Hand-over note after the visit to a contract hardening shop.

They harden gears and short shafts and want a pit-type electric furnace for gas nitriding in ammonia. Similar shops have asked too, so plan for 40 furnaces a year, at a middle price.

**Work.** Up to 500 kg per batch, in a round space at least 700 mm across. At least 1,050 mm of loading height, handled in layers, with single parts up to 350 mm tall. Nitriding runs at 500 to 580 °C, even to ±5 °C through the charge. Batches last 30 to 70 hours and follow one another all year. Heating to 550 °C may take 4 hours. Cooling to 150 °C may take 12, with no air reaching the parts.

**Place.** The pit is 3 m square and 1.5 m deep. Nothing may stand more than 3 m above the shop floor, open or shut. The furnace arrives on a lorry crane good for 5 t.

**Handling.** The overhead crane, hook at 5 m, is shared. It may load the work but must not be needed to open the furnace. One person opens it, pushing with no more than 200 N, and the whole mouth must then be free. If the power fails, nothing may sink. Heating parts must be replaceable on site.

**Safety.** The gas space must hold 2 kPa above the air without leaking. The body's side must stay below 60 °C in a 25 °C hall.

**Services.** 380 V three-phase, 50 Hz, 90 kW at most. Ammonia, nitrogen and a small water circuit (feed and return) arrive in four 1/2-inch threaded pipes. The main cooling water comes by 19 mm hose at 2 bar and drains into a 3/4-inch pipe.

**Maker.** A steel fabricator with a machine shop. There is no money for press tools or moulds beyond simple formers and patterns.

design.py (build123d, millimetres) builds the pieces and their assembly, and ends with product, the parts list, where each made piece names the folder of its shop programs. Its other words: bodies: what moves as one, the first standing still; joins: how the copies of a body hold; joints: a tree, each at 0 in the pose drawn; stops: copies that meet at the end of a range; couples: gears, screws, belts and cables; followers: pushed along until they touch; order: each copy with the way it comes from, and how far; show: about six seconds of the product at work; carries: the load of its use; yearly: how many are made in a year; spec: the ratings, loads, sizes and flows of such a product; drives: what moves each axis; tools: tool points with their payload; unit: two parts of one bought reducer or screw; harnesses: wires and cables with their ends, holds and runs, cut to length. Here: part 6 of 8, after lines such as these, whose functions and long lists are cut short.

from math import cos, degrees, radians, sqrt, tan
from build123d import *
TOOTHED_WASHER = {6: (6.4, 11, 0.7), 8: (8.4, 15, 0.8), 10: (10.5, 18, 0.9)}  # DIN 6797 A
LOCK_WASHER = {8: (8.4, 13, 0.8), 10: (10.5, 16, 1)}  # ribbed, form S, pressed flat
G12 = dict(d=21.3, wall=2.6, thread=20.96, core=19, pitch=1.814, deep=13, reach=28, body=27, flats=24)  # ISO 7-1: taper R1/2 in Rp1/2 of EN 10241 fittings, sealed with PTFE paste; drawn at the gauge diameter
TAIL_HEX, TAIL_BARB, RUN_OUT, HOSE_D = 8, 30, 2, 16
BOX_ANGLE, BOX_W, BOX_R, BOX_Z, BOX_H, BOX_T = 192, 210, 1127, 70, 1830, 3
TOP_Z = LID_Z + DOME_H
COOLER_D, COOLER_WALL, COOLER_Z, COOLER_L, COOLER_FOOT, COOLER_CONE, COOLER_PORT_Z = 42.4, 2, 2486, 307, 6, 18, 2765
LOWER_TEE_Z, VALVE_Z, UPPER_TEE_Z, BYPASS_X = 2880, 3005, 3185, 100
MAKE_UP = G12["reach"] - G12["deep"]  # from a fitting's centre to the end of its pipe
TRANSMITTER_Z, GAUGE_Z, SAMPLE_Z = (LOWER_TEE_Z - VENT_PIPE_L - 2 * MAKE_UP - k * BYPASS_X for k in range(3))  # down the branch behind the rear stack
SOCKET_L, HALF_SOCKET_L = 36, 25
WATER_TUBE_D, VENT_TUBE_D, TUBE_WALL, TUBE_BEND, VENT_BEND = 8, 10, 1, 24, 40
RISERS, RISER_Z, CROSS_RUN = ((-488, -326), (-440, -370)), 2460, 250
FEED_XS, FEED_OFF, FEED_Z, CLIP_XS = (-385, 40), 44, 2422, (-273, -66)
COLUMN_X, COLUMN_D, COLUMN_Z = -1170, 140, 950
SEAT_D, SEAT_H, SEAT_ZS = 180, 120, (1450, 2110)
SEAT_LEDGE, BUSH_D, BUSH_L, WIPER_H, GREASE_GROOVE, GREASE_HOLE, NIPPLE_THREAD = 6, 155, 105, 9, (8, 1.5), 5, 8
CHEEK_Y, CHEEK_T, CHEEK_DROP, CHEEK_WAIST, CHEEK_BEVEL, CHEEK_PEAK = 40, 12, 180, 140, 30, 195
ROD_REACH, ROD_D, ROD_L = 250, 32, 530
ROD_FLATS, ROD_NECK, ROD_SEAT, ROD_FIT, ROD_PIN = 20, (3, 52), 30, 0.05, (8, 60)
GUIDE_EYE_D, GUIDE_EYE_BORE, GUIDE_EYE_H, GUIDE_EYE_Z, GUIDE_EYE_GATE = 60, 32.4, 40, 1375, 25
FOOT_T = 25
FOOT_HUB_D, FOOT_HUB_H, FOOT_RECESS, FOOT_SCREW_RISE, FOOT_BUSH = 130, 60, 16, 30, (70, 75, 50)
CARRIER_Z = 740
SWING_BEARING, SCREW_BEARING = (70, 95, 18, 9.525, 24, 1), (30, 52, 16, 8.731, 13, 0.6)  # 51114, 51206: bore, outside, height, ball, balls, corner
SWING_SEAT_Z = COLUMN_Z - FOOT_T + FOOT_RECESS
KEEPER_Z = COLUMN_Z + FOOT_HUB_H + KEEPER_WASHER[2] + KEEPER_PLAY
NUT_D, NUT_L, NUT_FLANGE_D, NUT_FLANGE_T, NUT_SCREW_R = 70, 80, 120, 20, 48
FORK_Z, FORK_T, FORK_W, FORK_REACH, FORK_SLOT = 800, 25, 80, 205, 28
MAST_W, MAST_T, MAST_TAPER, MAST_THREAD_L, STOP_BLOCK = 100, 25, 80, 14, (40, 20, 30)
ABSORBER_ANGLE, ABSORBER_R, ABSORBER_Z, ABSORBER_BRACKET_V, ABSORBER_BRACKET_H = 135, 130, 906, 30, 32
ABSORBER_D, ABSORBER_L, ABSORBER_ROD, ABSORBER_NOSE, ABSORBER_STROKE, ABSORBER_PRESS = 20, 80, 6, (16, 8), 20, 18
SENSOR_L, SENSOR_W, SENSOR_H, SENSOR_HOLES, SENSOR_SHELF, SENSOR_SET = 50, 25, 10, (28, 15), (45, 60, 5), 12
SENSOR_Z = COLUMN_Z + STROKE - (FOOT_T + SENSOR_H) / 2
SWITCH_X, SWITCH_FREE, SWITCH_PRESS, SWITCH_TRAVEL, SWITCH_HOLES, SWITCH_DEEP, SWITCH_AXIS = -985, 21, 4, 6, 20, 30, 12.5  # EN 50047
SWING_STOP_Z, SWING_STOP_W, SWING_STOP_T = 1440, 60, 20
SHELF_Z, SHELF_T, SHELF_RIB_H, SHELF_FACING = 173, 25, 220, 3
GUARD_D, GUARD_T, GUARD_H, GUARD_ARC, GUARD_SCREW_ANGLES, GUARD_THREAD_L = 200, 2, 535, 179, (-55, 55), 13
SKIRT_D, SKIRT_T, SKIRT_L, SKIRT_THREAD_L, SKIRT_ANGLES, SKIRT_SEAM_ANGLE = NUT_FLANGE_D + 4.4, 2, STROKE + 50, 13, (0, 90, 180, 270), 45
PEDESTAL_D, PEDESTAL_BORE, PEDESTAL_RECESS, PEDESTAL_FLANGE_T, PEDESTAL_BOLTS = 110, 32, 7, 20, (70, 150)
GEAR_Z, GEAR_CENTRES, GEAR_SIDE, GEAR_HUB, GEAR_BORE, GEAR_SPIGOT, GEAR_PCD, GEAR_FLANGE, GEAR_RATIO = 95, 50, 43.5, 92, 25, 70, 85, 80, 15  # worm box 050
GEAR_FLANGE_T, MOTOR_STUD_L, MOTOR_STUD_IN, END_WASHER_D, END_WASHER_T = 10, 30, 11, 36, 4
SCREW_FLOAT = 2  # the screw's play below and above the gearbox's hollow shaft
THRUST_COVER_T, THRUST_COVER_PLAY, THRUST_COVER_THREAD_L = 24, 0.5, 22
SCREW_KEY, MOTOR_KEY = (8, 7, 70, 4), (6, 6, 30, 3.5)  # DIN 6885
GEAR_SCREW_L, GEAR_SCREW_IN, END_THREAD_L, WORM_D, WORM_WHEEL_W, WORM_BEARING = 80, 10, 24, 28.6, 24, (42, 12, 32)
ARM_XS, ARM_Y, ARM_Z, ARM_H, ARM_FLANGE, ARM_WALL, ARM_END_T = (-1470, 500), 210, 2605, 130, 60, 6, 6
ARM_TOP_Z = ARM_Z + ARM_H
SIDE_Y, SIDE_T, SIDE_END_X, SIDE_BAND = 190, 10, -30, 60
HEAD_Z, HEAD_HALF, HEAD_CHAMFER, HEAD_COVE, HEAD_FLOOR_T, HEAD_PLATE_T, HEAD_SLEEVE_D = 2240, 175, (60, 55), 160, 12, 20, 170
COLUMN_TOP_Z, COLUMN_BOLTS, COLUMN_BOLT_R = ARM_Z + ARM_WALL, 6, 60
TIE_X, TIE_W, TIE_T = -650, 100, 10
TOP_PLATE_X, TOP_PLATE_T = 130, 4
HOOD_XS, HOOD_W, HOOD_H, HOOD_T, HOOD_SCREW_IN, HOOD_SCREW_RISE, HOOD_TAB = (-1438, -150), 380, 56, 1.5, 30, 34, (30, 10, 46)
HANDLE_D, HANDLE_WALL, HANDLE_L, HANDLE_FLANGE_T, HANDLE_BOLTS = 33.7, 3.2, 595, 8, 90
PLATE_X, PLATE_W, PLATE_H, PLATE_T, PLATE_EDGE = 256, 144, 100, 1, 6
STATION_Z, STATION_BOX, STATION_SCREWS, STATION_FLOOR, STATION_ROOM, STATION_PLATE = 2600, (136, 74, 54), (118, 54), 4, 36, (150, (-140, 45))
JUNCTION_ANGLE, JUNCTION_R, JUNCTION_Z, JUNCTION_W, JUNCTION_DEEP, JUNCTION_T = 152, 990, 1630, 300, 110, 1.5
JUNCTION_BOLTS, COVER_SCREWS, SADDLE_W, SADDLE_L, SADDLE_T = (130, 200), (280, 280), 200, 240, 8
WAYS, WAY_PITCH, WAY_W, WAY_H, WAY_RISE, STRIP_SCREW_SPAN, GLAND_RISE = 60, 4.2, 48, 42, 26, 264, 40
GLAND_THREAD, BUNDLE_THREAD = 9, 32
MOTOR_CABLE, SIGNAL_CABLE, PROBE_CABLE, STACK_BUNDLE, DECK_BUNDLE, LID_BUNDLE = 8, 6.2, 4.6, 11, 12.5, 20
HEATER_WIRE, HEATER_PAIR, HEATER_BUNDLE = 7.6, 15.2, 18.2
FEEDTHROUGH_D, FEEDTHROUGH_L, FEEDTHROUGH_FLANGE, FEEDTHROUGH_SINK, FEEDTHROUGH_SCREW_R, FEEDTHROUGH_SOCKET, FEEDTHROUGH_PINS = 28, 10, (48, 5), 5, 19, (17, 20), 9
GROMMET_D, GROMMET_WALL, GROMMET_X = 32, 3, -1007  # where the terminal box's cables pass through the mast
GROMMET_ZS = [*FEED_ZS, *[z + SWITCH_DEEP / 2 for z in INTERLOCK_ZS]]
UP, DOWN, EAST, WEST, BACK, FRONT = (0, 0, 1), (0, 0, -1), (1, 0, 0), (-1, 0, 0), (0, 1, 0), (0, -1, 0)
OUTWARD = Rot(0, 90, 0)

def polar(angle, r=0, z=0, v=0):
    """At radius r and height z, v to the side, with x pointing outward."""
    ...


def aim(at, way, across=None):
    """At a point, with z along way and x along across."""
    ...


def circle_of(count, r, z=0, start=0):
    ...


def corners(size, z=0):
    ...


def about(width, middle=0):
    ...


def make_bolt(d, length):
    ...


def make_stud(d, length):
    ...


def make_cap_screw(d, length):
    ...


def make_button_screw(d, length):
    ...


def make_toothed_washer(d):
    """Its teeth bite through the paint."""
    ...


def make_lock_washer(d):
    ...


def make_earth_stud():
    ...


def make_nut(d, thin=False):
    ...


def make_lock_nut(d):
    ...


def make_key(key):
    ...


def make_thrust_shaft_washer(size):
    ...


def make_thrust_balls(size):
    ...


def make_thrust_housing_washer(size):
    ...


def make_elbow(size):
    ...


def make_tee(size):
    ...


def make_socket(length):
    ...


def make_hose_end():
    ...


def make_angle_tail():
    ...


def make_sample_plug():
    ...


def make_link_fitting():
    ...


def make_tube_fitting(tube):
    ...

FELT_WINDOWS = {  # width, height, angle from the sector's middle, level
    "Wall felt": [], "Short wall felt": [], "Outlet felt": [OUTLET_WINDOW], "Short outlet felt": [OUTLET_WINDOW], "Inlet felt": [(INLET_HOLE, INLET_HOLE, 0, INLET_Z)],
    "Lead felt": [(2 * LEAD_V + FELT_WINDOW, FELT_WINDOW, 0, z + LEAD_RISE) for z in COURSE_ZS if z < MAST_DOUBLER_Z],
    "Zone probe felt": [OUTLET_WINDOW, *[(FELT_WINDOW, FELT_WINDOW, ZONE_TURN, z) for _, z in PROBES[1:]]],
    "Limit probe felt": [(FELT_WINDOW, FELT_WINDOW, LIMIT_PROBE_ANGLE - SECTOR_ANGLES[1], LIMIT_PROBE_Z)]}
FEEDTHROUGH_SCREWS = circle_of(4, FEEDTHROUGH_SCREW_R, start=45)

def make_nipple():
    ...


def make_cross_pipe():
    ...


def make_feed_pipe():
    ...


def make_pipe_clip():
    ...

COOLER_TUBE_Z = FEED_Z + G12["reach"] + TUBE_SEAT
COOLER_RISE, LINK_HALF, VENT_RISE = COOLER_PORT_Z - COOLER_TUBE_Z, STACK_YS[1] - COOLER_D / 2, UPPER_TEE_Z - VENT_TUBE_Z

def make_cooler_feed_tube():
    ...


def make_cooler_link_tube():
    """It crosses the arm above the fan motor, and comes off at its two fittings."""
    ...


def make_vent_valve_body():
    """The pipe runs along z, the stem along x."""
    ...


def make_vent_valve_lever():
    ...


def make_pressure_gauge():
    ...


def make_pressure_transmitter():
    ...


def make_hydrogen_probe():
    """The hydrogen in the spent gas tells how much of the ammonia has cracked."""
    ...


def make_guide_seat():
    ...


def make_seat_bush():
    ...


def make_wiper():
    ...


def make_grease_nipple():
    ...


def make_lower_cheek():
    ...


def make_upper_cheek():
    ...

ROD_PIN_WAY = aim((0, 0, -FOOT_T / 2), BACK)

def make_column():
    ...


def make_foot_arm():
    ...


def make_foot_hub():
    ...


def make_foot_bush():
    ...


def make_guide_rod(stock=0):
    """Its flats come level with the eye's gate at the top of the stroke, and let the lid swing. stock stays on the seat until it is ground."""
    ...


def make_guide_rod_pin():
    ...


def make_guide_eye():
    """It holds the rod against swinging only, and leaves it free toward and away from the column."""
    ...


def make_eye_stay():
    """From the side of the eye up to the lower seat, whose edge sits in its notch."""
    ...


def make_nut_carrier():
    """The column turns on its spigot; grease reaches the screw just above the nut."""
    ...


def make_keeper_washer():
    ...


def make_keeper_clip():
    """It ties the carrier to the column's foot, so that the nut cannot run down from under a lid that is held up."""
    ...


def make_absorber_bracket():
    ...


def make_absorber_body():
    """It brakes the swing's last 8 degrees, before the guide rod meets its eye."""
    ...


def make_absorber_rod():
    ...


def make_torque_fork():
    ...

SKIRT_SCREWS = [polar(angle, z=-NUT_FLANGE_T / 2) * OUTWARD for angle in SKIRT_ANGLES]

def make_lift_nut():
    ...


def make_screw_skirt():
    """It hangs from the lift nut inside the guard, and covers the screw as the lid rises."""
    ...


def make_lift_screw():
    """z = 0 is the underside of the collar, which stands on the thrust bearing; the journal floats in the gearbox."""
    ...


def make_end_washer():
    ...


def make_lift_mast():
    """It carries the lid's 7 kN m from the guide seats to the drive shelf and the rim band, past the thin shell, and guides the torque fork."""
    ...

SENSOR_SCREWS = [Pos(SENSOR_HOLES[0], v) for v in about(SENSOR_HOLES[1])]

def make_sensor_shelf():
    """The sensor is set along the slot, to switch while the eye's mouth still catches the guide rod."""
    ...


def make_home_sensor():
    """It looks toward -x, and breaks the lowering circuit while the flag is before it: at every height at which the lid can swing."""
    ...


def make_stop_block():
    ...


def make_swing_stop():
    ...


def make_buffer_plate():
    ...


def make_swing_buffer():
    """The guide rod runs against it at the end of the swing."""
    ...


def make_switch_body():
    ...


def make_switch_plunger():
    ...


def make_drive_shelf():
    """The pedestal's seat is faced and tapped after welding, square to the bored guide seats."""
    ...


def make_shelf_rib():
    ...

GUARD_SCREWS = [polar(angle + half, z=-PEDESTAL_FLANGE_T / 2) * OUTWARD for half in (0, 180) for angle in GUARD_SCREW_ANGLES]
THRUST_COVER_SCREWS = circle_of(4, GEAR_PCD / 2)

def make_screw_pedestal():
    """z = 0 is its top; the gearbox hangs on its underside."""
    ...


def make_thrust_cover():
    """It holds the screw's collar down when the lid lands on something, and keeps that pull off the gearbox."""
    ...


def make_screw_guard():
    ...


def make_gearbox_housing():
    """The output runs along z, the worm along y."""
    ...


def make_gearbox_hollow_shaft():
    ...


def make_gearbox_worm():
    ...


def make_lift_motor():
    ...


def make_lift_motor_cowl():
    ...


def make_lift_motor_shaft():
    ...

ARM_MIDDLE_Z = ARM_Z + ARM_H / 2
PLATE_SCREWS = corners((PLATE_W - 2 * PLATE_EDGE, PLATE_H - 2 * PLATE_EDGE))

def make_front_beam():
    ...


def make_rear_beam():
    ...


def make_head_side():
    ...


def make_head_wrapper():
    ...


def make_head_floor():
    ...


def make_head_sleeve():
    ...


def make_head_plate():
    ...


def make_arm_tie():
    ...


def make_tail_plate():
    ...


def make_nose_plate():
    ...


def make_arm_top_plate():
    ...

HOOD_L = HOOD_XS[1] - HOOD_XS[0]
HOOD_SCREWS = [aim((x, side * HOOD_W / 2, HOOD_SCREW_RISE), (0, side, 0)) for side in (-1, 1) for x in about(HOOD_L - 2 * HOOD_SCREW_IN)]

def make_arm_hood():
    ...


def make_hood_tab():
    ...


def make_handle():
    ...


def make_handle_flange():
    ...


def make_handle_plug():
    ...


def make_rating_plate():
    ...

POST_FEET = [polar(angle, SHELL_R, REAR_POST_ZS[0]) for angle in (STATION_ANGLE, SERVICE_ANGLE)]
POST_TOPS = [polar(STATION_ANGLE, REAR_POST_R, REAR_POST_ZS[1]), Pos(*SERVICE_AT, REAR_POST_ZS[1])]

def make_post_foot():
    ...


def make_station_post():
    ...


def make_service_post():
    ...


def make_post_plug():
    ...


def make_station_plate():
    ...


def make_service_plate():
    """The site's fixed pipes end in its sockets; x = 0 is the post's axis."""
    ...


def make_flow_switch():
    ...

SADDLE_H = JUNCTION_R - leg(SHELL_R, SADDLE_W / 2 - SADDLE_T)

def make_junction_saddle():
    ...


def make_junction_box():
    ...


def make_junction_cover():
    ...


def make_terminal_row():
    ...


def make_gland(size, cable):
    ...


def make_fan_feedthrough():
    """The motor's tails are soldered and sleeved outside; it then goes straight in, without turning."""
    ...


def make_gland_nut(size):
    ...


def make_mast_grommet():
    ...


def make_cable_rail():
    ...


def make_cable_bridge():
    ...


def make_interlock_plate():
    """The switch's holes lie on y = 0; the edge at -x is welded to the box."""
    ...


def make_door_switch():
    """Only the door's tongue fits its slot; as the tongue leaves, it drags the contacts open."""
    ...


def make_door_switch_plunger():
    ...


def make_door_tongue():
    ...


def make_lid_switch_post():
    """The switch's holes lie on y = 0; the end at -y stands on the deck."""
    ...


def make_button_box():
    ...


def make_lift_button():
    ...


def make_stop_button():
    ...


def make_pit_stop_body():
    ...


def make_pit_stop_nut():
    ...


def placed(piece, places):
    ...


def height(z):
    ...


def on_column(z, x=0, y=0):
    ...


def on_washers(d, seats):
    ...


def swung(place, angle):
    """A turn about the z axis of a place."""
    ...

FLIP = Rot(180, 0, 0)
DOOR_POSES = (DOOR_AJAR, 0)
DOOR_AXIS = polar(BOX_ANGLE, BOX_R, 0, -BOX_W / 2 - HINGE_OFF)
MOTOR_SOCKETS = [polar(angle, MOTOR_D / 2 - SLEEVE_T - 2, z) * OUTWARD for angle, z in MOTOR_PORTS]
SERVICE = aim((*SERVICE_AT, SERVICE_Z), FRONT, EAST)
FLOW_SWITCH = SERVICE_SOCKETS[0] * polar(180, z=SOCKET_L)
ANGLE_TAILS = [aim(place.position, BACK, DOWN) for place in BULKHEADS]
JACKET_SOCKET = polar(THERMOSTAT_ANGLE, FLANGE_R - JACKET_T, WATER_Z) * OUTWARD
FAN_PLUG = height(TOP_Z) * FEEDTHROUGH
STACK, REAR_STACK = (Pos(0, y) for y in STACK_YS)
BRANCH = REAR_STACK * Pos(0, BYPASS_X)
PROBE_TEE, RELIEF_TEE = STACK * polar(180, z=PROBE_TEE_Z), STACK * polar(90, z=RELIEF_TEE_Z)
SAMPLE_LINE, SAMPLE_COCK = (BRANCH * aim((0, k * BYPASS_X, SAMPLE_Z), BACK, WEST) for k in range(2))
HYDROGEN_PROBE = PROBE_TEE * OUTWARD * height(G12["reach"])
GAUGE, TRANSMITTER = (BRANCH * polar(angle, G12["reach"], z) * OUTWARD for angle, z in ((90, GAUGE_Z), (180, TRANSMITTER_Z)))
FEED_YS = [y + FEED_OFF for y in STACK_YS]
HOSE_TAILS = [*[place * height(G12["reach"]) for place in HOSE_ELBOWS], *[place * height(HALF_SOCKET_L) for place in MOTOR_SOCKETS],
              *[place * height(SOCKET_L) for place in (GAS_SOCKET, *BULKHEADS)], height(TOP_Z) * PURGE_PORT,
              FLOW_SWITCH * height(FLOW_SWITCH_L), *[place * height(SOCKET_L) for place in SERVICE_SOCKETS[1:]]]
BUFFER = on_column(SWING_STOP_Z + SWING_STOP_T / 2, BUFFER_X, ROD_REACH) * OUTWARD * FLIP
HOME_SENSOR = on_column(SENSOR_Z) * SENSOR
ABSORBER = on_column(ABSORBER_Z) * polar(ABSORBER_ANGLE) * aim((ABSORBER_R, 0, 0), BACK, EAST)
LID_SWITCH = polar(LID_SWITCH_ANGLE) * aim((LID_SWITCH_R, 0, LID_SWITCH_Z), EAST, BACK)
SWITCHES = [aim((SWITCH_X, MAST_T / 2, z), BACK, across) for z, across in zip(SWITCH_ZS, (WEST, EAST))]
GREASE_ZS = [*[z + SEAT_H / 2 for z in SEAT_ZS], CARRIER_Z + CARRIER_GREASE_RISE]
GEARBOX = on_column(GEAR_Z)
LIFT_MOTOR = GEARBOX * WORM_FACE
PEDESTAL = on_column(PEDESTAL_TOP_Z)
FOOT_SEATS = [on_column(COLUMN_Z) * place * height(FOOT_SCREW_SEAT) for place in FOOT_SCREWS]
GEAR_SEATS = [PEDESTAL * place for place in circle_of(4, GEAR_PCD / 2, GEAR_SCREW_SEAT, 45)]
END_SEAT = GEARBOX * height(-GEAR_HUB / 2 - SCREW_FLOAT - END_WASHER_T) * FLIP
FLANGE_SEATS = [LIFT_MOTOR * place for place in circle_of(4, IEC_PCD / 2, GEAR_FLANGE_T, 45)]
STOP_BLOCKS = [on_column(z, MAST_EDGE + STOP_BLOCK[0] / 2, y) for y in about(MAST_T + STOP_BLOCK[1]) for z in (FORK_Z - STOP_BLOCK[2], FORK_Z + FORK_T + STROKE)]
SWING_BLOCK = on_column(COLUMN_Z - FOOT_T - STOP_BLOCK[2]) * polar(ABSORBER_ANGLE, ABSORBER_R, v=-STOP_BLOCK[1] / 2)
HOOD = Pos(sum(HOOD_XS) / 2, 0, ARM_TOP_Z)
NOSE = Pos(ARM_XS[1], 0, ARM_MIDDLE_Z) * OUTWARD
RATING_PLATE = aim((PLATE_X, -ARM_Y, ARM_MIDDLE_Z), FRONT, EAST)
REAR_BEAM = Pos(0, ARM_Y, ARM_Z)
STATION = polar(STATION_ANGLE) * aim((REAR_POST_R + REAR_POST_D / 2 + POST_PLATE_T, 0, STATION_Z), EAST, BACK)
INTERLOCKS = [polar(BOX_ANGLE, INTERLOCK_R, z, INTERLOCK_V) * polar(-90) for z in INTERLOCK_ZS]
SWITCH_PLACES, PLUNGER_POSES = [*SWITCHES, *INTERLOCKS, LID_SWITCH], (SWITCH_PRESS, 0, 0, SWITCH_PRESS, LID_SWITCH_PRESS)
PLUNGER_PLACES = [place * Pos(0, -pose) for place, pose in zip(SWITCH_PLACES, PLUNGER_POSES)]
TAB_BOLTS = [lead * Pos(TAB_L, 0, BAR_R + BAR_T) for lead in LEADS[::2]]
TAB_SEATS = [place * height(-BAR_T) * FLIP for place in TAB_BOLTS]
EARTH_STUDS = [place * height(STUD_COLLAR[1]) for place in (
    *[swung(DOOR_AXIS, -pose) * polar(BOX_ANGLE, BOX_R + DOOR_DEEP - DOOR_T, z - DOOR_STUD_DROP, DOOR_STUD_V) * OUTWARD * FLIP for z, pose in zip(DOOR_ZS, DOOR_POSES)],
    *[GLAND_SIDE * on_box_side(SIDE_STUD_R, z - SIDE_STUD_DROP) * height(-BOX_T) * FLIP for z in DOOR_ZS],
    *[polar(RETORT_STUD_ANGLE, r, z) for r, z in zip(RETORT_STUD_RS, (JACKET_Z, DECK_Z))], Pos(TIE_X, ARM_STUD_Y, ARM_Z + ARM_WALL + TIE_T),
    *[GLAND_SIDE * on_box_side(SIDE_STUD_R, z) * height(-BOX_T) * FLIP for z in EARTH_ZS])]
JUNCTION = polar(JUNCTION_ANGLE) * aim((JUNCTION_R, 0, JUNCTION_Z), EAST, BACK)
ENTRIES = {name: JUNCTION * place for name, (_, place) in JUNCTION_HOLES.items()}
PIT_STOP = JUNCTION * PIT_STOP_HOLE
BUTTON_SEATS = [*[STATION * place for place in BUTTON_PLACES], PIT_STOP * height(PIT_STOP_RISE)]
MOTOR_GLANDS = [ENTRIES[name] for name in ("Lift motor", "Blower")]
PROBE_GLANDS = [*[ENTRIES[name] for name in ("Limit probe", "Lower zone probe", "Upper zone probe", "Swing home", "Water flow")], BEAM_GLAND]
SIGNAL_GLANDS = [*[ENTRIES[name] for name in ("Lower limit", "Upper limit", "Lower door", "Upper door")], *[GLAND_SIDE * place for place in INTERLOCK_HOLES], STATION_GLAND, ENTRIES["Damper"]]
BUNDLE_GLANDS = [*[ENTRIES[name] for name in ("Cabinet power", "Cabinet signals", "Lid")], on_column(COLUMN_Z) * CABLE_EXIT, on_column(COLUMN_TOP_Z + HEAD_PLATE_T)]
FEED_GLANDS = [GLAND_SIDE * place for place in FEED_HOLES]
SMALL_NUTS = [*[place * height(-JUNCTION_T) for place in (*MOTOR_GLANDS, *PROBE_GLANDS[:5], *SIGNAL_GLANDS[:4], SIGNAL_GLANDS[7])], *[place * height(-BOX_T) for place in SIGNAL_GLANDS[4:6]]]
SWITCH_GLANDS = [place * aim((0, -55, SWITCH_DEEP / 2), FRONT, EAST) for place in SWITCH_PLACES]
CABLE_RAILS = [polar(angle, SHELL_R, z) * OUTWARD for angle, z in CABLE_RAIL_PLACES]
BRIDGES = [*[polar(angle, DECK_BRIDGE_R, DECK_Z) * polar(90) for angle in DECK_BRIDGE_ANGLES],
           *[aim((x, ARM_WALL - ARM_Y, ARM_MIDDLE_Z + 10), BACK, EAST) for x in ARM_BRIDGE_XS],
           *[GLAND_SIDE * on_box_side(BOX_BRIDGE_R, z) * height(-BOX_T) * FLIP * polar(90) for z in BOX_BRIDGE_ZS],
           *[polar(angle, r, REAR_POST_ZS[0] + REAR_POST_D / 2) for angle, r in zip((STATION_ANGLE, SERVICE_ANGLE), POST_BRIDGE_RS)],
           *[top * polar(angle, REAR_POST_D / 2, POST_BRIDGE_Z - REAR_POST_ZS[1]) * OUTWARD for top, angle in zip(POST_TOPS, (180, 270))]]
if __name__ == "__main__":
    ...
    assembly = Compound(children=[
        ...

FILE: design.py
        *placed(make_elbow(G12), [aim((FEED_XS[0], y, FEED_Z), way, EAST) for y, way in zip(FEED_YS, (BACK, FRONT))]),  # Pipe elbow
        *placed(make_elbow(G12), [aim((FEED_XS[1], y, FEED_Z), UP, WEST) for y in FEED_YS]),  # Pipe elbow
        STACK * aim((BYPASS_X, 0, LOWER_TEE_Z), UP, WEST) * make_elbow(G12),  # Pipe elbow
        *placed(make_cross_pipe(), [aim(at, BACK) * height(MAKE_UP) for at in (*[(*at, RISER_Z) for at in RISERS], (FEED_XS[0], FEED_YS[0], FEED_Z))]),  # Cross pipe
        *placed(make_feed_pipe(), [aim((FEED_XS[0], y, FEED_Z), way) * height(MAKE_UP) for y, way in zip((*FEED_YS, FEED_YS[1]), (EAST, EAST, FRONT))]),  # Feed pipe
        *placed(make_pipe_clip(), [Pos(x, y, TOP_Z) for y in FEED_YS for x in CLIP_XS]),  # Pipe clip
        *placed(make_tube_fitting(WATER_TUBE_D), [Pos(FEED_XS[1], y, FEED_Z + G12["reach"]) for y in FEED_YS]),  # Water tube fitting
        *placed(make_cooler_feed_tube(), [Pos(FEED_XS[1], y, COOLER_TUBE_Z) for y in FEED_YS]),  # Cooler feed tube
        height(COOLER_PORT_Z) * make_cooler_link_tube(),  # Cooler link tube-1
        *placed(make_link_fitting(), [aim((0, -side * LINK_HALF, COOLER_PORT_Z), (0, side, 0)) for side in (1, -1)]),  # Link fitting
        *placed(make_socket(HALF_SOCKET_L), [*MOTOR_SOCKETS, JACKET_SOCKET]),  # Half socket
        *placed(make_hose_end(), HOSE_TAILS),  # Hose tail
        *placed(make_angle_tail(), ANGLE_TAILS),  # Angle tail

        *placed(make_tee(G12), [REAR_STACK * polar(90, z=LOWER_TEE_Z), BRANCH * polar(180, z=TRANSMITTER_Z), BRANCH * polar(90, z=GAUGE_Z)]),  # Pipe tee
        *placed(make_elbow(G12), [BRANCH * aim((0, 0, LOWER_TEE_Z), DOWN, FRONT), BRANCH * aim((0, 0, SAMPLE_Z), UP, BACK)]),  # Pipe elbow
        REAR_STACK * polar(90, MAKE_UP, LOWER_TEE_Z) * OUTWARD * make_nipple(),  # Nipple-4
        BRANCH * height(GAUGE_Z + MAKE_UP) * make_nipple(),  # Nipple-5
        BRANCH * height(SAMPLE_Z + MAKE_UP) * make_nipple(),  # Nipple-6
        SAMPLE_LINE * height(MAKE_UP) * make_nipple(),  # Nipple-7
        *placed(make_tee(G12), [PROBE_TEE, RELIEF_TEE]),  # Pipe tee
        SAMPLE_COCK * make_vent_valve_body(),  # Sample cock body-1
        SAMPLE_COCK * make_vent_valve_lever(),  # Sample cock lever-1
        SAMPLE_COCK * height(G12["reach"]) * make_sample_plug(),  # Sample plug-1
        GAUGE * make_pressure_gauge(),  # Pressure gauge-1
        TRANSMITTER * make_pressure_transmitter(),  # Pressure transmitter-1
        HYDROGEN_PROBE * make_hydrogen_probe(),  # Hydrogen probe-1

        *placed(make_guide_seat(), [on_column(z) for z in SEAT_ZS]),  # Guide seat
        *placed(make_seat_bush(), [on_column(z + SEAT_LEDGE) for z in SEAT_ZS]),  # Seat bush
        *placed(make_wiper(), [on_column(z + SEAT_LEDGE + BUSH_L) for z in SEAT_ZS]),  # Wiper
        *placed(make_grease_nipple(), [aim((COLUMN_X, SEAT_D / 2, z), BACK) for z in GREASE_ZS]),  # Grease nipple
        *placed(make_lower_cheek(), [on_column(SEAT_ZS[0], y=y) for y in about(2 * CHEEK_Y + CHEEK_T)]),  # Lower cheek
        *placed(make_upper_cheek(), [on_column(SEAT_ZS[1], y=y) for y in about(2 * CHEEK_Y + CHEEK_T)]),  # Upper cheek
        on_column(COLUMN_Z) * make_column(),  # Column-1
        on_column(COLUMN_Z - FOOT_T) * make_foot_arm(),  # Foot arm-1
        on_column(COLUMN_Z) * make_foot_hub(),  # Foot hub-1
        on_column(SWING_SEAT_Z) * make_foot_bush(),  # Foot bush-1
        *placed(make_lock_washer(10), FOOT_SEATS),  # Foot washer
        *placed(make_cap_screw(10, 20), on_washers(10, FOOT_SEATS)),  # Foot screw
        on_column(COLUMN_Z, -ROD_REACH) * make_guide_rod(),  # Guide rod-1
        on_column(COLUMN_Z, -ROD_REACH) * ROD_PIN_WAY * height(-ROD_PIN[1] / 2) * make_guide_rod_pin(),  # Guide rod pin-1
        on_column(GUIDE_EYE_Z, -ROD_REACH) * make_guide_eye(),  # Guide eye-1
        on_column(GUIDE_EYE_Z + GUIDE_EYE_H / 2, GUIDE_EYE_D / 2 - ROD_REACH) * make_eye_stay(),  # Eye stay-1
        on_column(SWING_STOP_Z, y=ROD_REACH) * make_swing_stop(),  # Swing stop-1
        BUFFER * make_buffer_plate(),  # Buffer plate-1
        BUFFER * make_swing_buffer(),  # Swing buffer-1
        on_column(CARRIER_Z) * make_nut_carrier(),  # Nut carrier-1
        on_column(COLUMN_Z + FOOT_HUB_H) * make_keeper_washer(),  # Keeper washer-1
        on_column(KEEPER_Z) * make_keeper_clip(),  # Keeper clip-1
        ABSORBER * height(ABSORBER_BRACKET_V) * make_absorber_bracket(),  # Absorber bracket-1
        ABSORBER * make_absorber_body(),  # Absorber body-1
        ABSORBER * make_absorber_rod(),  # Absorber rod-1
        ABSORBER * height(ABSORBER_BRACKET_V + CHEEK_T) * make_gland_nut(ABSORBER_D),  # Absorber nut-1
        on_column(FORK_Z) * make_torque_fork(),  # Torque fork-1
        on_column(CARRIER_Z) * make_lift_nut(),  # Lift nut-1
        *placed(make_cap_screw(10, 35), [on_column(CARRIER_Z) * place * FLIP for place in circle_of(4, NUT_SCREW_R, -NUT_FLANGE_T, 45)]),  # Lift nut screw
        on_column(CARRIER_Z) * make_screw_skirt(),  # Screw skirt-1
        *placed(make_button_screw(6, 12), [on_column(CARRIER_Z) * place * height(SKIRT_D / 2) for place in SKIRT_SCREWS]),  # Skirt screw
        on_column(SWING_SEAT_Z - SWING_BEARING[2]) * make_thrust_shaft_washer(SWING_BEARING),  # Swing bearing lower-1
        on_column(SWING_SEAT_Z - SWING_BEARING[2] / 2) * make_thrust_balls(SWING_BEARING),  # Swing bearing balls-1
        on_column(SWING_SEAT_Z) * FLIP * make_thrust_housing_washer(SWING_BEARING),  # Swing bearing upper-1
        PEDESTAL * make_lift_screw(),  # Lift screw-1
        PEDESTAL * FLIP * make_thrust_shaft_washer(SCREW_BEARING),  # Screw bearing upper-1
        PEDESTAL * height(-SCREW_BEARING[2] / 2) * make_thrust_balls(SCREW_BEARING),  # Screw bearing balls-1
        PEDESTAL * height(-SCREW_BEARING[2]) * make_thrust_housing_washer(SCREW_BEARING),  # Screw bearing lower-1
        PEDESTAL * make_screw_pedestal(),  # Screw pedestal-1
        PEDESTAL * make_thrust_cover(),  # Thrust cover-1
        *placed(make_cap_screw(8, 40), [PEDESTAL * place * height(THRUST_COVER_T) for place in THRUST_COVER_SCREWS]),  # Thrust cover screw
        *placed(make_cap_screw(10, 35), [PEDESTAL * place for place in corners(PEDESTAL_BOLTS)]),  # Pedestal screw
        *placed(make_screw_guard(), [PEDESTAL * polar(angle) for angle in (0, 180)]),  # Screw guard
        *placed(make_button_screw(6, 12), [PEDESTAL * place * height(GUARD_D / 2) for place in GUARD_SCREWS]),  # Guard screw
        on_column(SHELF_Z) * make_drive_shelf(),  # Drive shelf-1
        *placed(make_shelf_rib(), [on_column(SHELF_Z + SHELF_T, y=y) for y in about(2 * CHEEK_Y + CHEEK_T)]),  # Shelf rib
        GEARBOX * make_gearbox_housing(),  # Gearbox housing-1
        GEARBOX * make_gearbox_hollow_shaft(),  # Gearbox hollow shaft-1
        LIFT_MOTOR * polar(90) * make_gearbox_worm(),  # Gearbox worm-1
        *placed(make_lock_washer(8), GEAR_SEATS),  # Gearbox washer
        *placed(make_cap_screw(8, GEAR_SCREW_L), on_washers(8, GEAR_SEATS)),  # Gearbox screw
        GEARBOX * Pos(GEAR_BORE / 2 - SCREW_KEY[3], 0) * make_key(SCREW_KEY),  # Lift screw key-1
        GEARBOX * height(-GEAR_HUB / 2 - SCREW_FLOAT) * FLIP * make_end_washer(),  # End washer-1
        END_SEAT * make_lock_washer(10),  # End lock washer-1
        END_SEAT * height(LOCK_WASHER[10][2]) * make_bolt(10, 25),  # End bolt-1
        LIFT_MOTOR * make_lift_motor(),  # Lift motor-1
        LIFT_MOTOR * make_lift_motor_cowl(),  # Lift motor cowl-1
        LIFT_MOTOR * make_lift_motor_shaft(),  # Lift motor shaft-1
        *placed(make_stud(6, MOTOR_STUD_L), [seat * height(MOTOR_STUD_L - MOTOR_STUD_IN - GEAR_FLANGE_T) for seat in FLANGE_SEATS]),  # Lift motor stud
        *placed(make_lock_nut(6), FLANGE_SEATS),  # Lift motor nut
        on_column(0) * make_lift_mast(),  # Lift mast-1
        on_column(SENSOR_Z) * make_sensor_shelf(),  # Sensor shelf-1
        HOME_SENSOR * make_home_sensor(),  # Home sensor-1
        *placed(make_cap_screw(4, 20), [HOME_SENSOR * place * height(SENSOR_H) for place in SENSOR_SCREWS]),  # Sensor screw
        *placed(make_nut(4), [HOME_SENSOR * place * height(-SENSOR_SHELF[2]) * FLIP for place in SENSOR_SCREWS]),  # Sensor nut
        *placed(make_stop_block(), [*STOP_BLOCKS, SWING_BLOCK]),  # Stop block
        *placed(make_switch_body(), [*SWITCHES, LID_SWITCH]),  # Limit switch
        *placed(make_switch_plunger(), [*PLUNGER_PLACES[:2], PLUNGER_PLACES[4]]),  # Limit switch plunger
        LID_SWITCH * make_lid_switch_post(),  # Lid switch post-1
        *placed(make_door_switch(), INTERLOCKS),  # Door switch
        *placed(make_door_switch_plunger(), PLUNGER_PLACES[2:4]),  # Door switch plunger
        *placed(make_door_tongue(), [swung(DOOR_AXIS, -pose) * place for place, pose in zip(INTERLOCKS, DOOR_POSES)]),  # Door tongue
        *placed(make_cap_screw(4, 40), [place * Pos(x, 0, SWITCH_DEEP) for place in SWITCH_PLACES for x in about(SWITCH_HOLES)]),  # Switch screw

        Pos(0, -ARM_Y, ARM_Z) * make_front_beam(),  # Front beam-1
        REAR_BEAM * make_rear_beam(),  # Rear beam-1
        *placed(make_head_side(), [on_column(HEAD_Z, y=y) for y in about(2 * SIDE_Y + SIDE_T)]),  # Head side
        *placed(make_head_wrapper(), [on_column(HEAD_Z) * polar(angle) for angle in (0, 180)]),  # Head wrapper
        on_column(HEAD_Z) * make_head_floor(),  # Head floor-1
        on_column(HEAD_Z) * make_head_sleeve(),  # Head sleeve-1
        on_column(COLUMN_TOP_Z) * make_head_plate(),  # Head plate-1
        *placed(make_bolt(12, 40), [on_column(COLUMN_TOP_Z) * place for place in circle_of(COLUMN_BOLTS, COLUMN_BOLT_R, HEAD_PLATE_T)]),  # Column bolt
        Pos(TIE_X, 0, ARM_Z + ARM_WALL) * make_arm_tie(),  # Arm tie-1
        Pos(ARM_XS[0] - ARM_END_T, 0, ARM_MIDDLE_Z) * OUTWARD * make_tail_plate(),  # Tail plate-1
        NOSE * make_nose_plate(),  # Nose plate-1
        Pos(TOP_PLATE_X, 0, ARM_TOP_Z) * make_arm_top_plate(),  # Arm top plate-1
        HOOD * make_arm_hood(),  # Arm hood-1
        *placed(make_hood_tab(), [HOOD * Pos(x, y) for y in about(HOOD_W - 2 * HOOD_T - HOOD_TAB[1]) for x in about(HOOD_L - 2 * HOOD_SCREW_IN)]),  # Hood tab
        *placed(make_button_screw(8, 12), [HOOD * place for place in HOOD_SCREWS]),  # Hood screw
        NOSE * height(ARM_END_T) * make_handle_flange(),  # Handle flange-1
        NOSE * height(ARM_END_T + HANDLE_FLANGE_T) * make_handle(),  # Handle-1
        NOSE * height(ARM_END_T + HANDLE_FLANGE_T + HANDLE_L) * make_handle_plug(),  # Handle plug-1
        *placed(make_bolt(10, 30), [NOSE * place for place in corners((HANDLE_BOLTS, HANDLE_BOLTS), ARM_END_T + HANDLE_FLANGE_T)]),  # Handle bolt
        *placed(make_lock_nut(10), [NOSE * place * FLIP for place in corners((HANDLE_BOLTS, HANDLE_BOLTS))]),  # Handle nut
        RATING_PLATE * make_rating_plate(),  # Rating plate-1
        *placed(make_button_screw(4, 8), [RATING_PLATE * place * height(PLATE_T) for place in PLATE_SCREWS]),  # Rating plate screw
        *placed(make_post_foot(), POST_FEET),  # Post foot
        POST_FEET[0] * make_station_post(),  # Station post-1
        POST_FEET[1] * make_service_post(),  # Service post-1
        *placed(make_post_plug(), POST_TOPS),  # Post plug
        SERVICE * make_service_plate(),  # Service plate-1
        FLOW_SWITCH * make_flow_switch(),  # Flow switch-1
        STATION * make_station_plate(),  # Station plate-1
        STATION * make_button_box(),  # Button box-1
        *placed(make_lift_button(), BUTTON_SEATS[:2]),  # Lift button
        BUTTON_SEATS[2] * make_stop_button(),  # Stop button-1
        PIT_STOP * make_pit_stop_body(),  # Pit stop body-1
        BUTTON_SEATS[3] * make_stop_button(),  # Pit stop button-1
        PIT_STOP * height(-JUNCTION_T) * FLIP * make_pit_stop_nut(),  # Pit stop nut-1
        *placed(make_cap_screw(4, 10), [STATION * place for place in corners(STATION_SCREWS, STATION_FLOOR)]),  # Button box screw

        JUNCTION * height(-SADDLE_H) * make_junction_saddle(),  # Junction saddle-1
        JUNCTION * make_junction_box(),  # Junction box-1
        JUNCTION * height(JUNCTION_DEEP + JUNCTION_T) * make_junction_cover(),  # Junction cover-1
        *placed(make_button_screw(6, 12), [JUNCTION * place for place in corners(JUNCTION_BOLTS, JUNCTION_T) + corners(COVER_SCREWS, JUNCTION_DEEP + JUNCTION_T)]),  # Junction screw
        JUNCTION * height(10) * make_terminal_row(),  # Terminal row-1
        *placed(make_button_screw(4, 8), [JUNCTION * Pos(x, 0, 11) for x in about(STRIP_SCREW_SPAN)]),  # Terminal row screw
        *placed(make_gland(16, MOTOR_CABLE), MOTOR_GLANDS),  # Motor gland
        *placed(make_gland(16, PROBE_CABLE), PROBE_GLANDS),  # Probe gland
        *placed(make_gland(16, SIGNAL_CABLE), SIGNAL_GLANDS),  # Signal gland
        *placed(make_gland(20, SIGNAL_CABLE), SWITCH_GLANDS),  # Switch gland
        *placed(make_gland(BUNDLE_THREAD, LID_BUNDLE), BUNDLE_GLANDS),  # Bundle gland
        *placed(make_gland(40, HEATER_BUNDLE), FEED_GLANDS),  # Feed gland
        ENTRIES["Deck"] * make_gland(20, DECK_BUNDLE),  # Deck gland-1
        ENTRIES["Deck"] * height(-JUNCTION_T) * FLIP * make_gland_nut(20),  # Deck gland nut-1
        FAN_PLUG * make_fan_feedthrough(),  # Fan feedthrough-1
        *placed(make_cap_screw(4, 12), [FAN_PLUG * place * height(FEEDTHROUGH_FLANGE[1]) for place in FEEDTHROUGH_SCREWS]),  # Feedthrough screw
        *placed(make_gland_nut(16), [place * FLIP for place in SMALL_NUTS]),  # Gland nut
        *placed(make_gland_nut(BUNDLE_THREAD), [place * height(-JUNCTION_T) * FLIP for place in BUNDLE_GLANDS[:3]]),  # Bundle gland nut
        *placed(make_gland_nut(40), [place * height(-BOX_T) * FLIP for place in FEED_GLANDS]),  # Feed gland nut
        *placed(make_mast_grommet(), [aim((GROMMET_X, MAST_T / 2, z), BACK) for z in GROMMET_ZS]),  # Mast grommet
        *placed(make_cable_rail(), CABLE_RAILS),  # Cable rail
        *placed(make_cable_bridge(), BRIDGES),  # Cable bridge
        *placed(make_interlock_plate(), INTERLOCKS),  # Interlock plate
        *placed(make_bolt(8, 16), TAB_BOLTS),  # Tab bolt
        *placed(make_lock_washer(8), TAB_SEATS),  # Tab washer
        *placed(make_nut(8), on_washers(8, TAB_SEATS)),  # Tab nut
        *placed(make_earth_stud(), EARTH_STUDS),  # Earth stud
        *placed(make_toothed_washer(8), EARTH_STUDS),  # Earth washer
        *placed(make_nut(8), [place * height(TOOTHED_WASHER[8][2]) for place in EARTH_STUDS]),  # Earth nut
    ])


# ---- The product: pieces
CREAM, BLUE, YELLOW, SILVER, BLACK = "#d6d3c8 paint", "#2f6fae paint", "#cfa22a paint", "#adaeb6 paint", "#26272a paint"
S235, S355, SS304, SS310, C45, BRONZE = "mild steel S235", "structural steel S355", "stainless steel 304", "stainless steel 310", "steel C45", "bronze CuSn12"
STAINLESS, DARK = "stainless steel", "blackened steel"


def made(material, finish, *names):
    return {name: {"folder": name.lower().replace(" ", "_"), "material": material, "finish": finish} for name in names}


def bought(what, material, finish, grams):
    return {"bought": what, "material": material, "finish": finish, "grams": grams}


def point(place, z=0):
    return [round(v, 3) for v in (place * height(z)).position]


def heading(place, way=UP):
    return [round(v, 6) for v in (place * Pos(way)).position - place.position]


def thread(male, d, pitch, z0, z1, place=Location()):
    return {"male": male, "d": d, "pitch": pitch, "from": point(place, z0), "to": point(place, z1)}


def pipe_thread(size, male, at, inward, run_out=0):
    return thread(male, size["thread"], size["pitch"], 0, size["deep"] + run_out, aim(at, inward))


def fitting_threads(size, *ways):
    return [pipe_thread(size, False, Vector(way) * size["reach"], -Vector(way)) for way in ways]


def end_threads(size, male, length):
    return [pipe_thread(size, male, (0, 0, z), way, RUN_OUT * male) for z, way in ((length, DOWN), (0, UP))]


GEAR_UNIT = "worm gearbox 050, ratio 15, bore 25, motor 80 B14, 74 N m, with built-in slip clutch set to 65 N m"
LIFT_UNIT = "IEC induction motor 80 B14, 0.75 kW, 1400 rpm, 230/400 V, with spring brake 8 N m and fast rectifier"
BLOWER_UNIT = "centrifugal blower 200 with induction motor 380 V 0.75 kW, side outlet, inlet guard, 1100 m3/h at 800 Pa"
FAN_UNIT = "frameless induction motor, frame 100 stator and rotor, 2.2 kW, 1430 rpm, 380 V, class H, potted against ammonia"
DAMPER_UNIT = "wafer butterfly damper DN100 with spring-return actuator 24 V 3 W, 2.5 N m, 90 degrees in 75 s, two end switches"
VALVE_UNIT = "ball valve Rp1/2, female, lever, stainless, PTFE seats"
SWITCH_UNIT = "limit switch 31 wide, plunger, 1 NC 1 NO, 240 V 3 A"
DOOR_UNIT = "tongue-operated safety switch 31 wide, ISO 14119 type 2, positive-opening NC, 240 V 3 A"
ABSORBER_UNIT = "hydraulic shock absorber M20 x 1.5, stroke 20, 40 J, return spring 20 N"
PIT_STOP_UNIT = "latching emergency stop 40 for hole 22, IP65, 1 NC, 24 V 2 A, with yellow collar"
STATION_UNIT = "push-button station IP65, 24 V 2 A: raise, lower, latching emergency stop 40"
HINGE_UNIT, LATCH_UNIT = "weld-on hinge 12 x 60 with leaves", "spring claw latch 60, weld-on"
SWING_UNIT, SCREW_UNIT = "thrust ball bearing 51114, 70 x 95 x 18", "thrust ball bearing 51206, 30 x 52 x 16"

PIECES = {
    **made(S235, CREAM, "Floor plate", "Shell", "Stiffener", "Lug doubler", "Probe boss", "Outlet flange", "Outlet cap", "Cap tab", "Air duct", "Duct flange", "Box side", "Box end", "Box tie",
           "Lower cheek", "Upper cheek", "Swing stop", "Buffer plate", "Shelf rib", "Lift mast", "Sensor shelf", "Stop block", "Box gland side", "Junction saddle", "Cable rail", "Interlock plate",
           "Mast doubler", "Cleat bar", "Post foot", "Station post", "Service post", "Station plate", "Service plate"),
    **made(S235, BLUE, "Base ring", "Base beam", "Base side beam", "Base cross beam", "Rim band", "Lifting lug", "Blower stool",
           "Head side", "Head wrapper", "Head floor", "Head plate", "Arm tie", "Arm top plate", "Hood tab"),
    **made(S235, YELLOW, "Front beam", "Rear beam", "Tail plate", "Nose plate", "Handle", "Handle flange", "Valve pipe", "Vent pipe", "Nipple", "Riser pipe", "Cross pipe", "Feed pipe"),
    **made(S235, SILVER, "Deck", "Deck neck", "Cable bridge", "Retort dowel", "Lid switch post"),
    **made(S235, BLACK, "Screw guard", "Screw skirt", "Drive shelf"),
    **made(S355, BLUE, "Guide seat", "Nut carrier", "Torque fork", "Foot arm", "Foot hub", "Head sleeve", "Absorber bracket"),
    **made(S355, BLACK, "Guide eye", "Eye stay"),
    **made(S355, DARK, "Column", "Screw pedestal"),
    **made(S355, SILVER, "Fan stand", "Motor cap"),
    **made("alloy steel 42CrMo4", DARK, "Guide rod"),
    **made(C45, "steel", "Lift screw"),
    **made(BRONZE, "bronze", "Seat bush", "Lift nut", "Thrust cover"),
    **made("steel DC01", YELLOW, "Box door"),
    **made("steel DC01", BLUE, "Arm hood"),
    **made(SS304, SILVER, "Retort flange", "Seat ring", "Jacket wall", "Clevis plate", "Pin bracket", "Water outlet pipe", "Water inlet pipe", "Lid flange", "Lid dome",
           "Guide ear", "Fan seat", "Hanger lug", "Motor flange", "Motor sleeve", "Cooler tube", "Cooler foot", "Cooler cone", "Lid striker"),
    **made(SS304, STAINLESS, "Lining rod", "Jacket divider", "Lid divider", "Lid rib", "Water drop pipe", "Handwheel", "Guide pin", "Port flange", "Stack pipe", "Vent tube",
           "Cooler feed tube", "Cooler link tube", "Cooler strip", "Motor housing", "Water ring", "Relief tube"),
    **made(SS310, STAINLESS, "Retort wall", "Retort head", "Retort plug", "Grate bracket", "Grate", "Guide cylinder", "Basket floor", "Basket wall", "Basket rim", "Basket lug",
           "Plug wall", "Plug floor", "Shaft tube", "Baffle", "Baffle post", "Fan shaft", "Impeller", "Impeller washer", "Port tube", "Gas pipe", "Burner tip", "Lead rod"),
    **made("ceramic fibre board", "white ceramic", "Floor board", "Foot block", "Inlet block", "Wall block", "Lead block", "Zone probe block", "Top block", "Outlet block",
           "Limit probe block", "Collar block", "Plug foot board", "Plug board", "Plug top board"),
    **made("felt", "#c9b97f fabric", *FELT_WINDOWS),  # mineral wool felt, good to 650 C
    **made("firebrick", "#d8c39a ceramic", "Hearth slab"),
    **made("kanthal FeCrAl", "steel", "Heater panel", "Heater end"),
    **made("ceramic C410", "#e3d6b8 ceramic", "Heater hook", "Lead bushing"),
    **made("GPO-3 laminate", "#8c3b2e plastic", "Lead cleat"),
    **made("copper ETP", "tin", "Star bar", "Phase tab"),
    **made("aluminium 5052-H32", "aluminium", "Rating plate"),
    **{name: {"bought": size} for name, size in {
        "Deck bolt": "ISO4017 M10x30", "Handle bolt": "ISO4017 M10x30", "Duct bolt": "ISO4017 M6x65", "Blower bolt": "ISO4017 M8x25", "Fan stand bolt": "ISO4017 M10x25",
        "End bolt": "ISO4017 M10x25", "Port bolt": "ISO4017 M6x25", "Lift motor stud": "ROD M6x30", "Lift motor nut": "ISO7040 M6", "Column bolt": "ISO4017 M12x40",
        "Motor screw": "ISO4762 M8x25", "Foot screw": "ISO4762 M10x20", "Lift nut screw": "ISO4762 M10x35", "Pedestal screw": "ISO4762 M10x35", "Thrust cover screw": "ISO4762 M8x40",
        "Gearbox screw": "ISO4762 M8x80", "Switch screw": "ISO4762 M4x40", "Guard screw": "ISO7380 M6x12", "Skirt screw": "ISO7380 M6x12", "Rating plate screw": "ISO7380 M4x8",
        "Duct nut": "ISO7040 M6", "Port nut": "ISO4032 M6", "Blower nut": "ISO7040 M8", "Handle nut": "ISO7040 M10", "Terminal nut": "ISO4032 M12",
        "Hanger nut": "ISO4032 M16", "Guide pin nut": "ISO4032 M20", "Guide rod pin": "ISO2338 8x60", "Clamp washer": "ISO7089 M16",
        "Sensor screw": "ISO4762 M4x20", "Sensor nut": "ISO4032 M4", "Button box screw": "ISO4762 M4x10", "Feedthrough screw": "ISO4762 M4x12",
        "Cleat bolt": "ISO4017 M8x25", "Cleat washer": "ISO7089 M8", "Striker screw": "ISO4017 M10x40", "Striker nut": "ISO4032 M10",
        "Junction screw": "ISO7380 M6x12", "Terminal row screw": "ISO7380 M4x8", "Tab bolt": "ISO4017 M8x16", "Tab nut": "ISO4032 M8", "Earth nut": "ISO4032 M8",
        "Clamp pin clip": "DIN6799 12", "Hanger pin clip": "DIN6799 12",
        "Lower bearing inner": "BEARING 6208", "Lower bearing outer": "BEARING 6208",  # 2Z, clearance C4, high-temperature grease
        "Upper bearing inner": "BEARING 6206", "Upper bearing outer": "BEARING 6206"}.items()},  # 2Z, clearance C3
    **{name: {"bought": size, "material": SS310, "finish": STAINLESS} for name, size in
       {"Baffle bolt": "ISO4017 M10x20", "Impeller nut": "ISO4032 M20", "Impeller locknut": "ISO4035 M20", "Collar nut": "ISO4035 M12"}.items()},
    "Hood screw": {"bought": "ISO7380 M8x12", "finish": DARK},
    "Lid seal": {"bought": "ORING 1248x12", "material": "silicone"},
    "Fan seat O-ring": {"bought": "ORING 120x5", "material": "silicone"},
    "Motor O-ring": {"bought": "ORING 180x3", "material": "rubber EPDM"},
    "Rope seal": bought("braided ceramic fibre packing 12 x 12", "ceramic fibre fabric", "white fabric", 350),
    "Neck packing": bought("braided ceramic fibre packing 25 x 25", "ceramic fibre fabric", "white fabric", 1300),
    "Joint blanket": bought("ceramic fibre blanket 1260 C, 128 kg/m3, 10 thick, doubled", "ceramic fibre fabric", "white fabric", 1400),
    "Port bellows": bought("metal bellows 34 x 46 x 124, alloy 625, 0.3 wall, weld ends 36 and 21.3, 8 sideways, 700 C", "nickel alloy 625", STAINLESS, 110),
    "Door seal": bought("self-adhesive edge seal, silicone sponge, with joined corners", "foam", "black rubber", 110),
    "Drip hood": bought("weld-on enclosure vent hood 96 x 66 x 15", "steel DC01", CREAM, 110),

    "Wear sleeve": bought("thin-wall shaft wear sleeve 39.4 x 40 x 16, stainless, TiN-coated, plunge-ground", "stainless spring steel 301", STAINLESS, 4.7),
    "Keeper washer": bought("support washer DIN 988 SS 70 x 90 x 3.5", "spring steel", DARK, 68),
    "Keeper clip": {**bought("circlip DIN 471 70 x 2.5", "spring steel", DARK, 25), "flexible": True},
    "Port gasket": bought("flange gasket 17 x 60 x 2, graphite laminate", "graphite", "graphite", 6),
    "Shaft seal": bought("rotary shaft seal 40 x 62 x 7, PTFE lip in a stainless case, runs dry, 260 C", "PTFE", STAINLESS, 30),
    "Wave washer": {**bought("bearing preload wave washer 51 x 61 x 0.5, 300 N at 2.5", "stainless spring steel 301", STAINLESS, 3.5), "flexible": True},
    "Duct washer": bought("toothed lock washer DIN 6797 A 6.4", "spring steel", "zinc steel", 0.3),
    "Earth washer": bought("toothed lock washer DIN 6797 A 8.4", "spring steel", "zinc steel", 0.6),
    "Deck washer": bought("toothed lock washer DIN 6797 A 10.5", "spring steel", "zinc steel", 0.9),
    **{name: bought("ribbed lock washer S 8", "spring steel", DARK, 0.5) for name in ("Motor washer", "Gearbox washer", "Tab washer")},
    **{name: bought("ribbed lock washer S 10", "spring steel", DARK, 0.9) for name in ("Fan stand washer", "Foot washer", "End lock washer")},
    "Baffle washer": bought("ribbed lock washer S 10, alloy 718, for 700 C", "nickel alloy 718", STAINLESS, 0.9),
    "Terminal washer": bought("conical washer DIN 6796 12, stainless", "stainless spring steel 301", STAINLESS, 12),
    "Earth stud": bought("earthing weld stud M8 x 14 with collar 16", SS304, STAINLESS, 8.7),
    "Swing bolt": bought("eye bolt DIN 444 LB M16x140", "steel 8.8", "zinc steel", 270),
    "Hanger bolt": bought("eye bolt DIN 444 LB M16x200", "steel 8.8", DARK, 360),
    "Clamp pin": bought("clevis pin 16 x 44.5 with groove", "steel", "zinc steel", 85),
    "Hanger pin": bought("clevis pin 16 x 61.5 with groove", "steel", "zinc steel", 112),
    "Impeller key": bought("parallel key DIN 6885 A 10 x 8 x 36, stainless", "stainless steel 316", STAINLESS, 21),
    "Lift screw key": bought("parallel key DIN 6885 A 8 x 7 x 70", C45, "steel", 30),
    "End washer": bought("shaft end washer 11 x 36 x 4", "steel", "zinc steel", 29),
    "Foot bush": bought("wrapped bush 70 x 75 x 50, PTFE lined", "bronze", "bronze", 220),
    "Wiper": bought("metal-cased wiper 140 x 155 x 9", "rubber NBR", "black rubber", 75),
    "Swing buffer": bought("rubber buffer 50 x 30, 55 Shore A, on a steel plate with stud M10 x 10", "rubber NBR", "black rubber", 105),
    "Grease nipple": bought("grease nipple DIN 71412 A M8x1", "steel", "zinc steel", 5),
    "Handle plug": bought("domed tube plug 33.7", "LDPE", "white plastic", 9),
    "Post plug": bought("domed tube plug 48.3", "LDPE", "black plastic", 20),
    "Outlet elbow": bought("butt-weld elbow EN 10253 DN80, 90 degrees, 88.9 x 3.2", S235, CREAM, 1210),
    "Overflow elbow": bought("butt-weld elbow EN 10253 DN20, 90 degrees, 26.9 x 2.6", SS304, STAINLESS, 72),
    "Pipe elbow": bought("threaded elbow EN 10241 Rp1/2", S235, YELLOW, 130),
    "Pipe tee": bought("threaded tee EN 10241 Rp1/2", S235, YELLOW, 170),
    "Pipe socket": bought("threaded socket EN 10241 Rp1/2", S235, YELLOW, 64),
    "Half socket": bought("weld-on half socket Rp1/2", SS304, STAINLESS, 45),
    "Hose tail": bought("swivelling hose tail R1/2 x 10 with crimp ferrule", "stainless steel 316", STAINLESS, 95),
    "Angle tail": bought("swivelling 90 degree hose tail R1/2 x 10 with crimp ferrule", "stainless steel 316", STAINLESS, 140),
    "Sample plug": bought("hexagon plug R1/2", "stainless steel 316", STAINLESS, 65),
    "Link fitting": bought("weld-on compression fitting for tube 8", "stainless steel 316", STAINLESS, 30),
    "Water elbow": bought("threaded elbow Rp3/4", "stainless steel 316", STAINLESS, 200),
    "Water union": bought("conical union Rp3/4, female", "stainless steel 316", STAINLESS, 300),
    "Water hose tail": bought("hose tail R3/4 x 19", "stainless steel 316", STAINLESS, 95),
    "Vent tube fitting": bought("compression fitting R1/2 x 10", "stainless steel 316", STAINLESS, 80),
    "Water tube fitting": bought("compression fitting R1/2 x 8", "stainless steel 316", STAINLESS, 78),
    "Pipe clip": bought("pipe clip 21.3 on a stem with a weld foot", SS304, STAINLESS, 32),
    "Exhaust valve": bought("solenoid valve 2/2 Rp1/2, stainless, open at rest, 24 V DC 10 W", "stainless steel 316", "light grey paint", 1100),
    "Relief valve": bought("weight-loaded angle relief valve, closed bonnet, Rp1/2 in and out, 5 kPa, stainless", "stainless steel 316", STAINLESS, 450),
    "Relief tube fitting": bought("compression fitting R1/2 x 15", "stainless steel 316", STAINLESS, 85),
    "Check valve": bought("weight-loaded non-return valve R1/2, opens at 0.8 kPa, stainless, EPDM seat", "stainless steel 316", STAINLESS, 280),
    "Flame arrester": bought("in-line flame arrester R1/2, ISO 16852 group IIC, stainless", "stainless steel 316", STAINLESS, 520),
    "Flow switch": bought("flow switch R1/2 to Rp1/2, closes above 3 l/min, 24 V 1 A, with cable", "stainless steel 316", STAINLESS, 350),
    "Jacket thermostat": bought("screw-in thermostat R1/2, opens above 60 C, 24 V 1 A on pins 1 and 2 of an M12 socket", "stainless steel 316", STAINLESS, 130),
    "Flame probe": bought("temperature probe K, 3 x 17, M10 x 1, 1100 C, with 6 m of cable", SS310, STAINLESS, 40),
    "Pressure gauge": bought("capsule pressure gauge 100, 0 to 6 kPa, stainless, back entry R1/2", "stainless steel 316", STAINLESS, 600),
    "Pressure transmitter": bought("pressure transmitter 0 to 6 kPa, R1/2, 24 V, 4 to 20 mA on pins 1 and 2 of an M12 socket", "stainless steel 316", STAINLESS, 220),
    "Hydrogen probe": bought("thermal-conductivity hydrogen sensor 0 to 100 %, R1/2, 24 V 3 W on pins 1 and 3, 4 to 20 mA on pin 2 of an M12 socket", "stainless steel 316", STAINLESS, 480),
    "Igniter": bought("silicon nitride glow igniter 24 V 50 W, M10 x 1, for continuous duty, with 6 m of silicone cable 2x0.75", SS310, STAINLESS, 60),
    "Home sensor": bought("inductive proximity sensor 50 x 25 x 10, range 5, normally closed, two-wire 24 V DC, with cable", "PBT-GF30", "black plastic", 30),
    "Wall thermocouple": bought("temperature probe K, 8 x 345, R1/2, small head, 1100 C", SS310, "dark grey paint", 260),
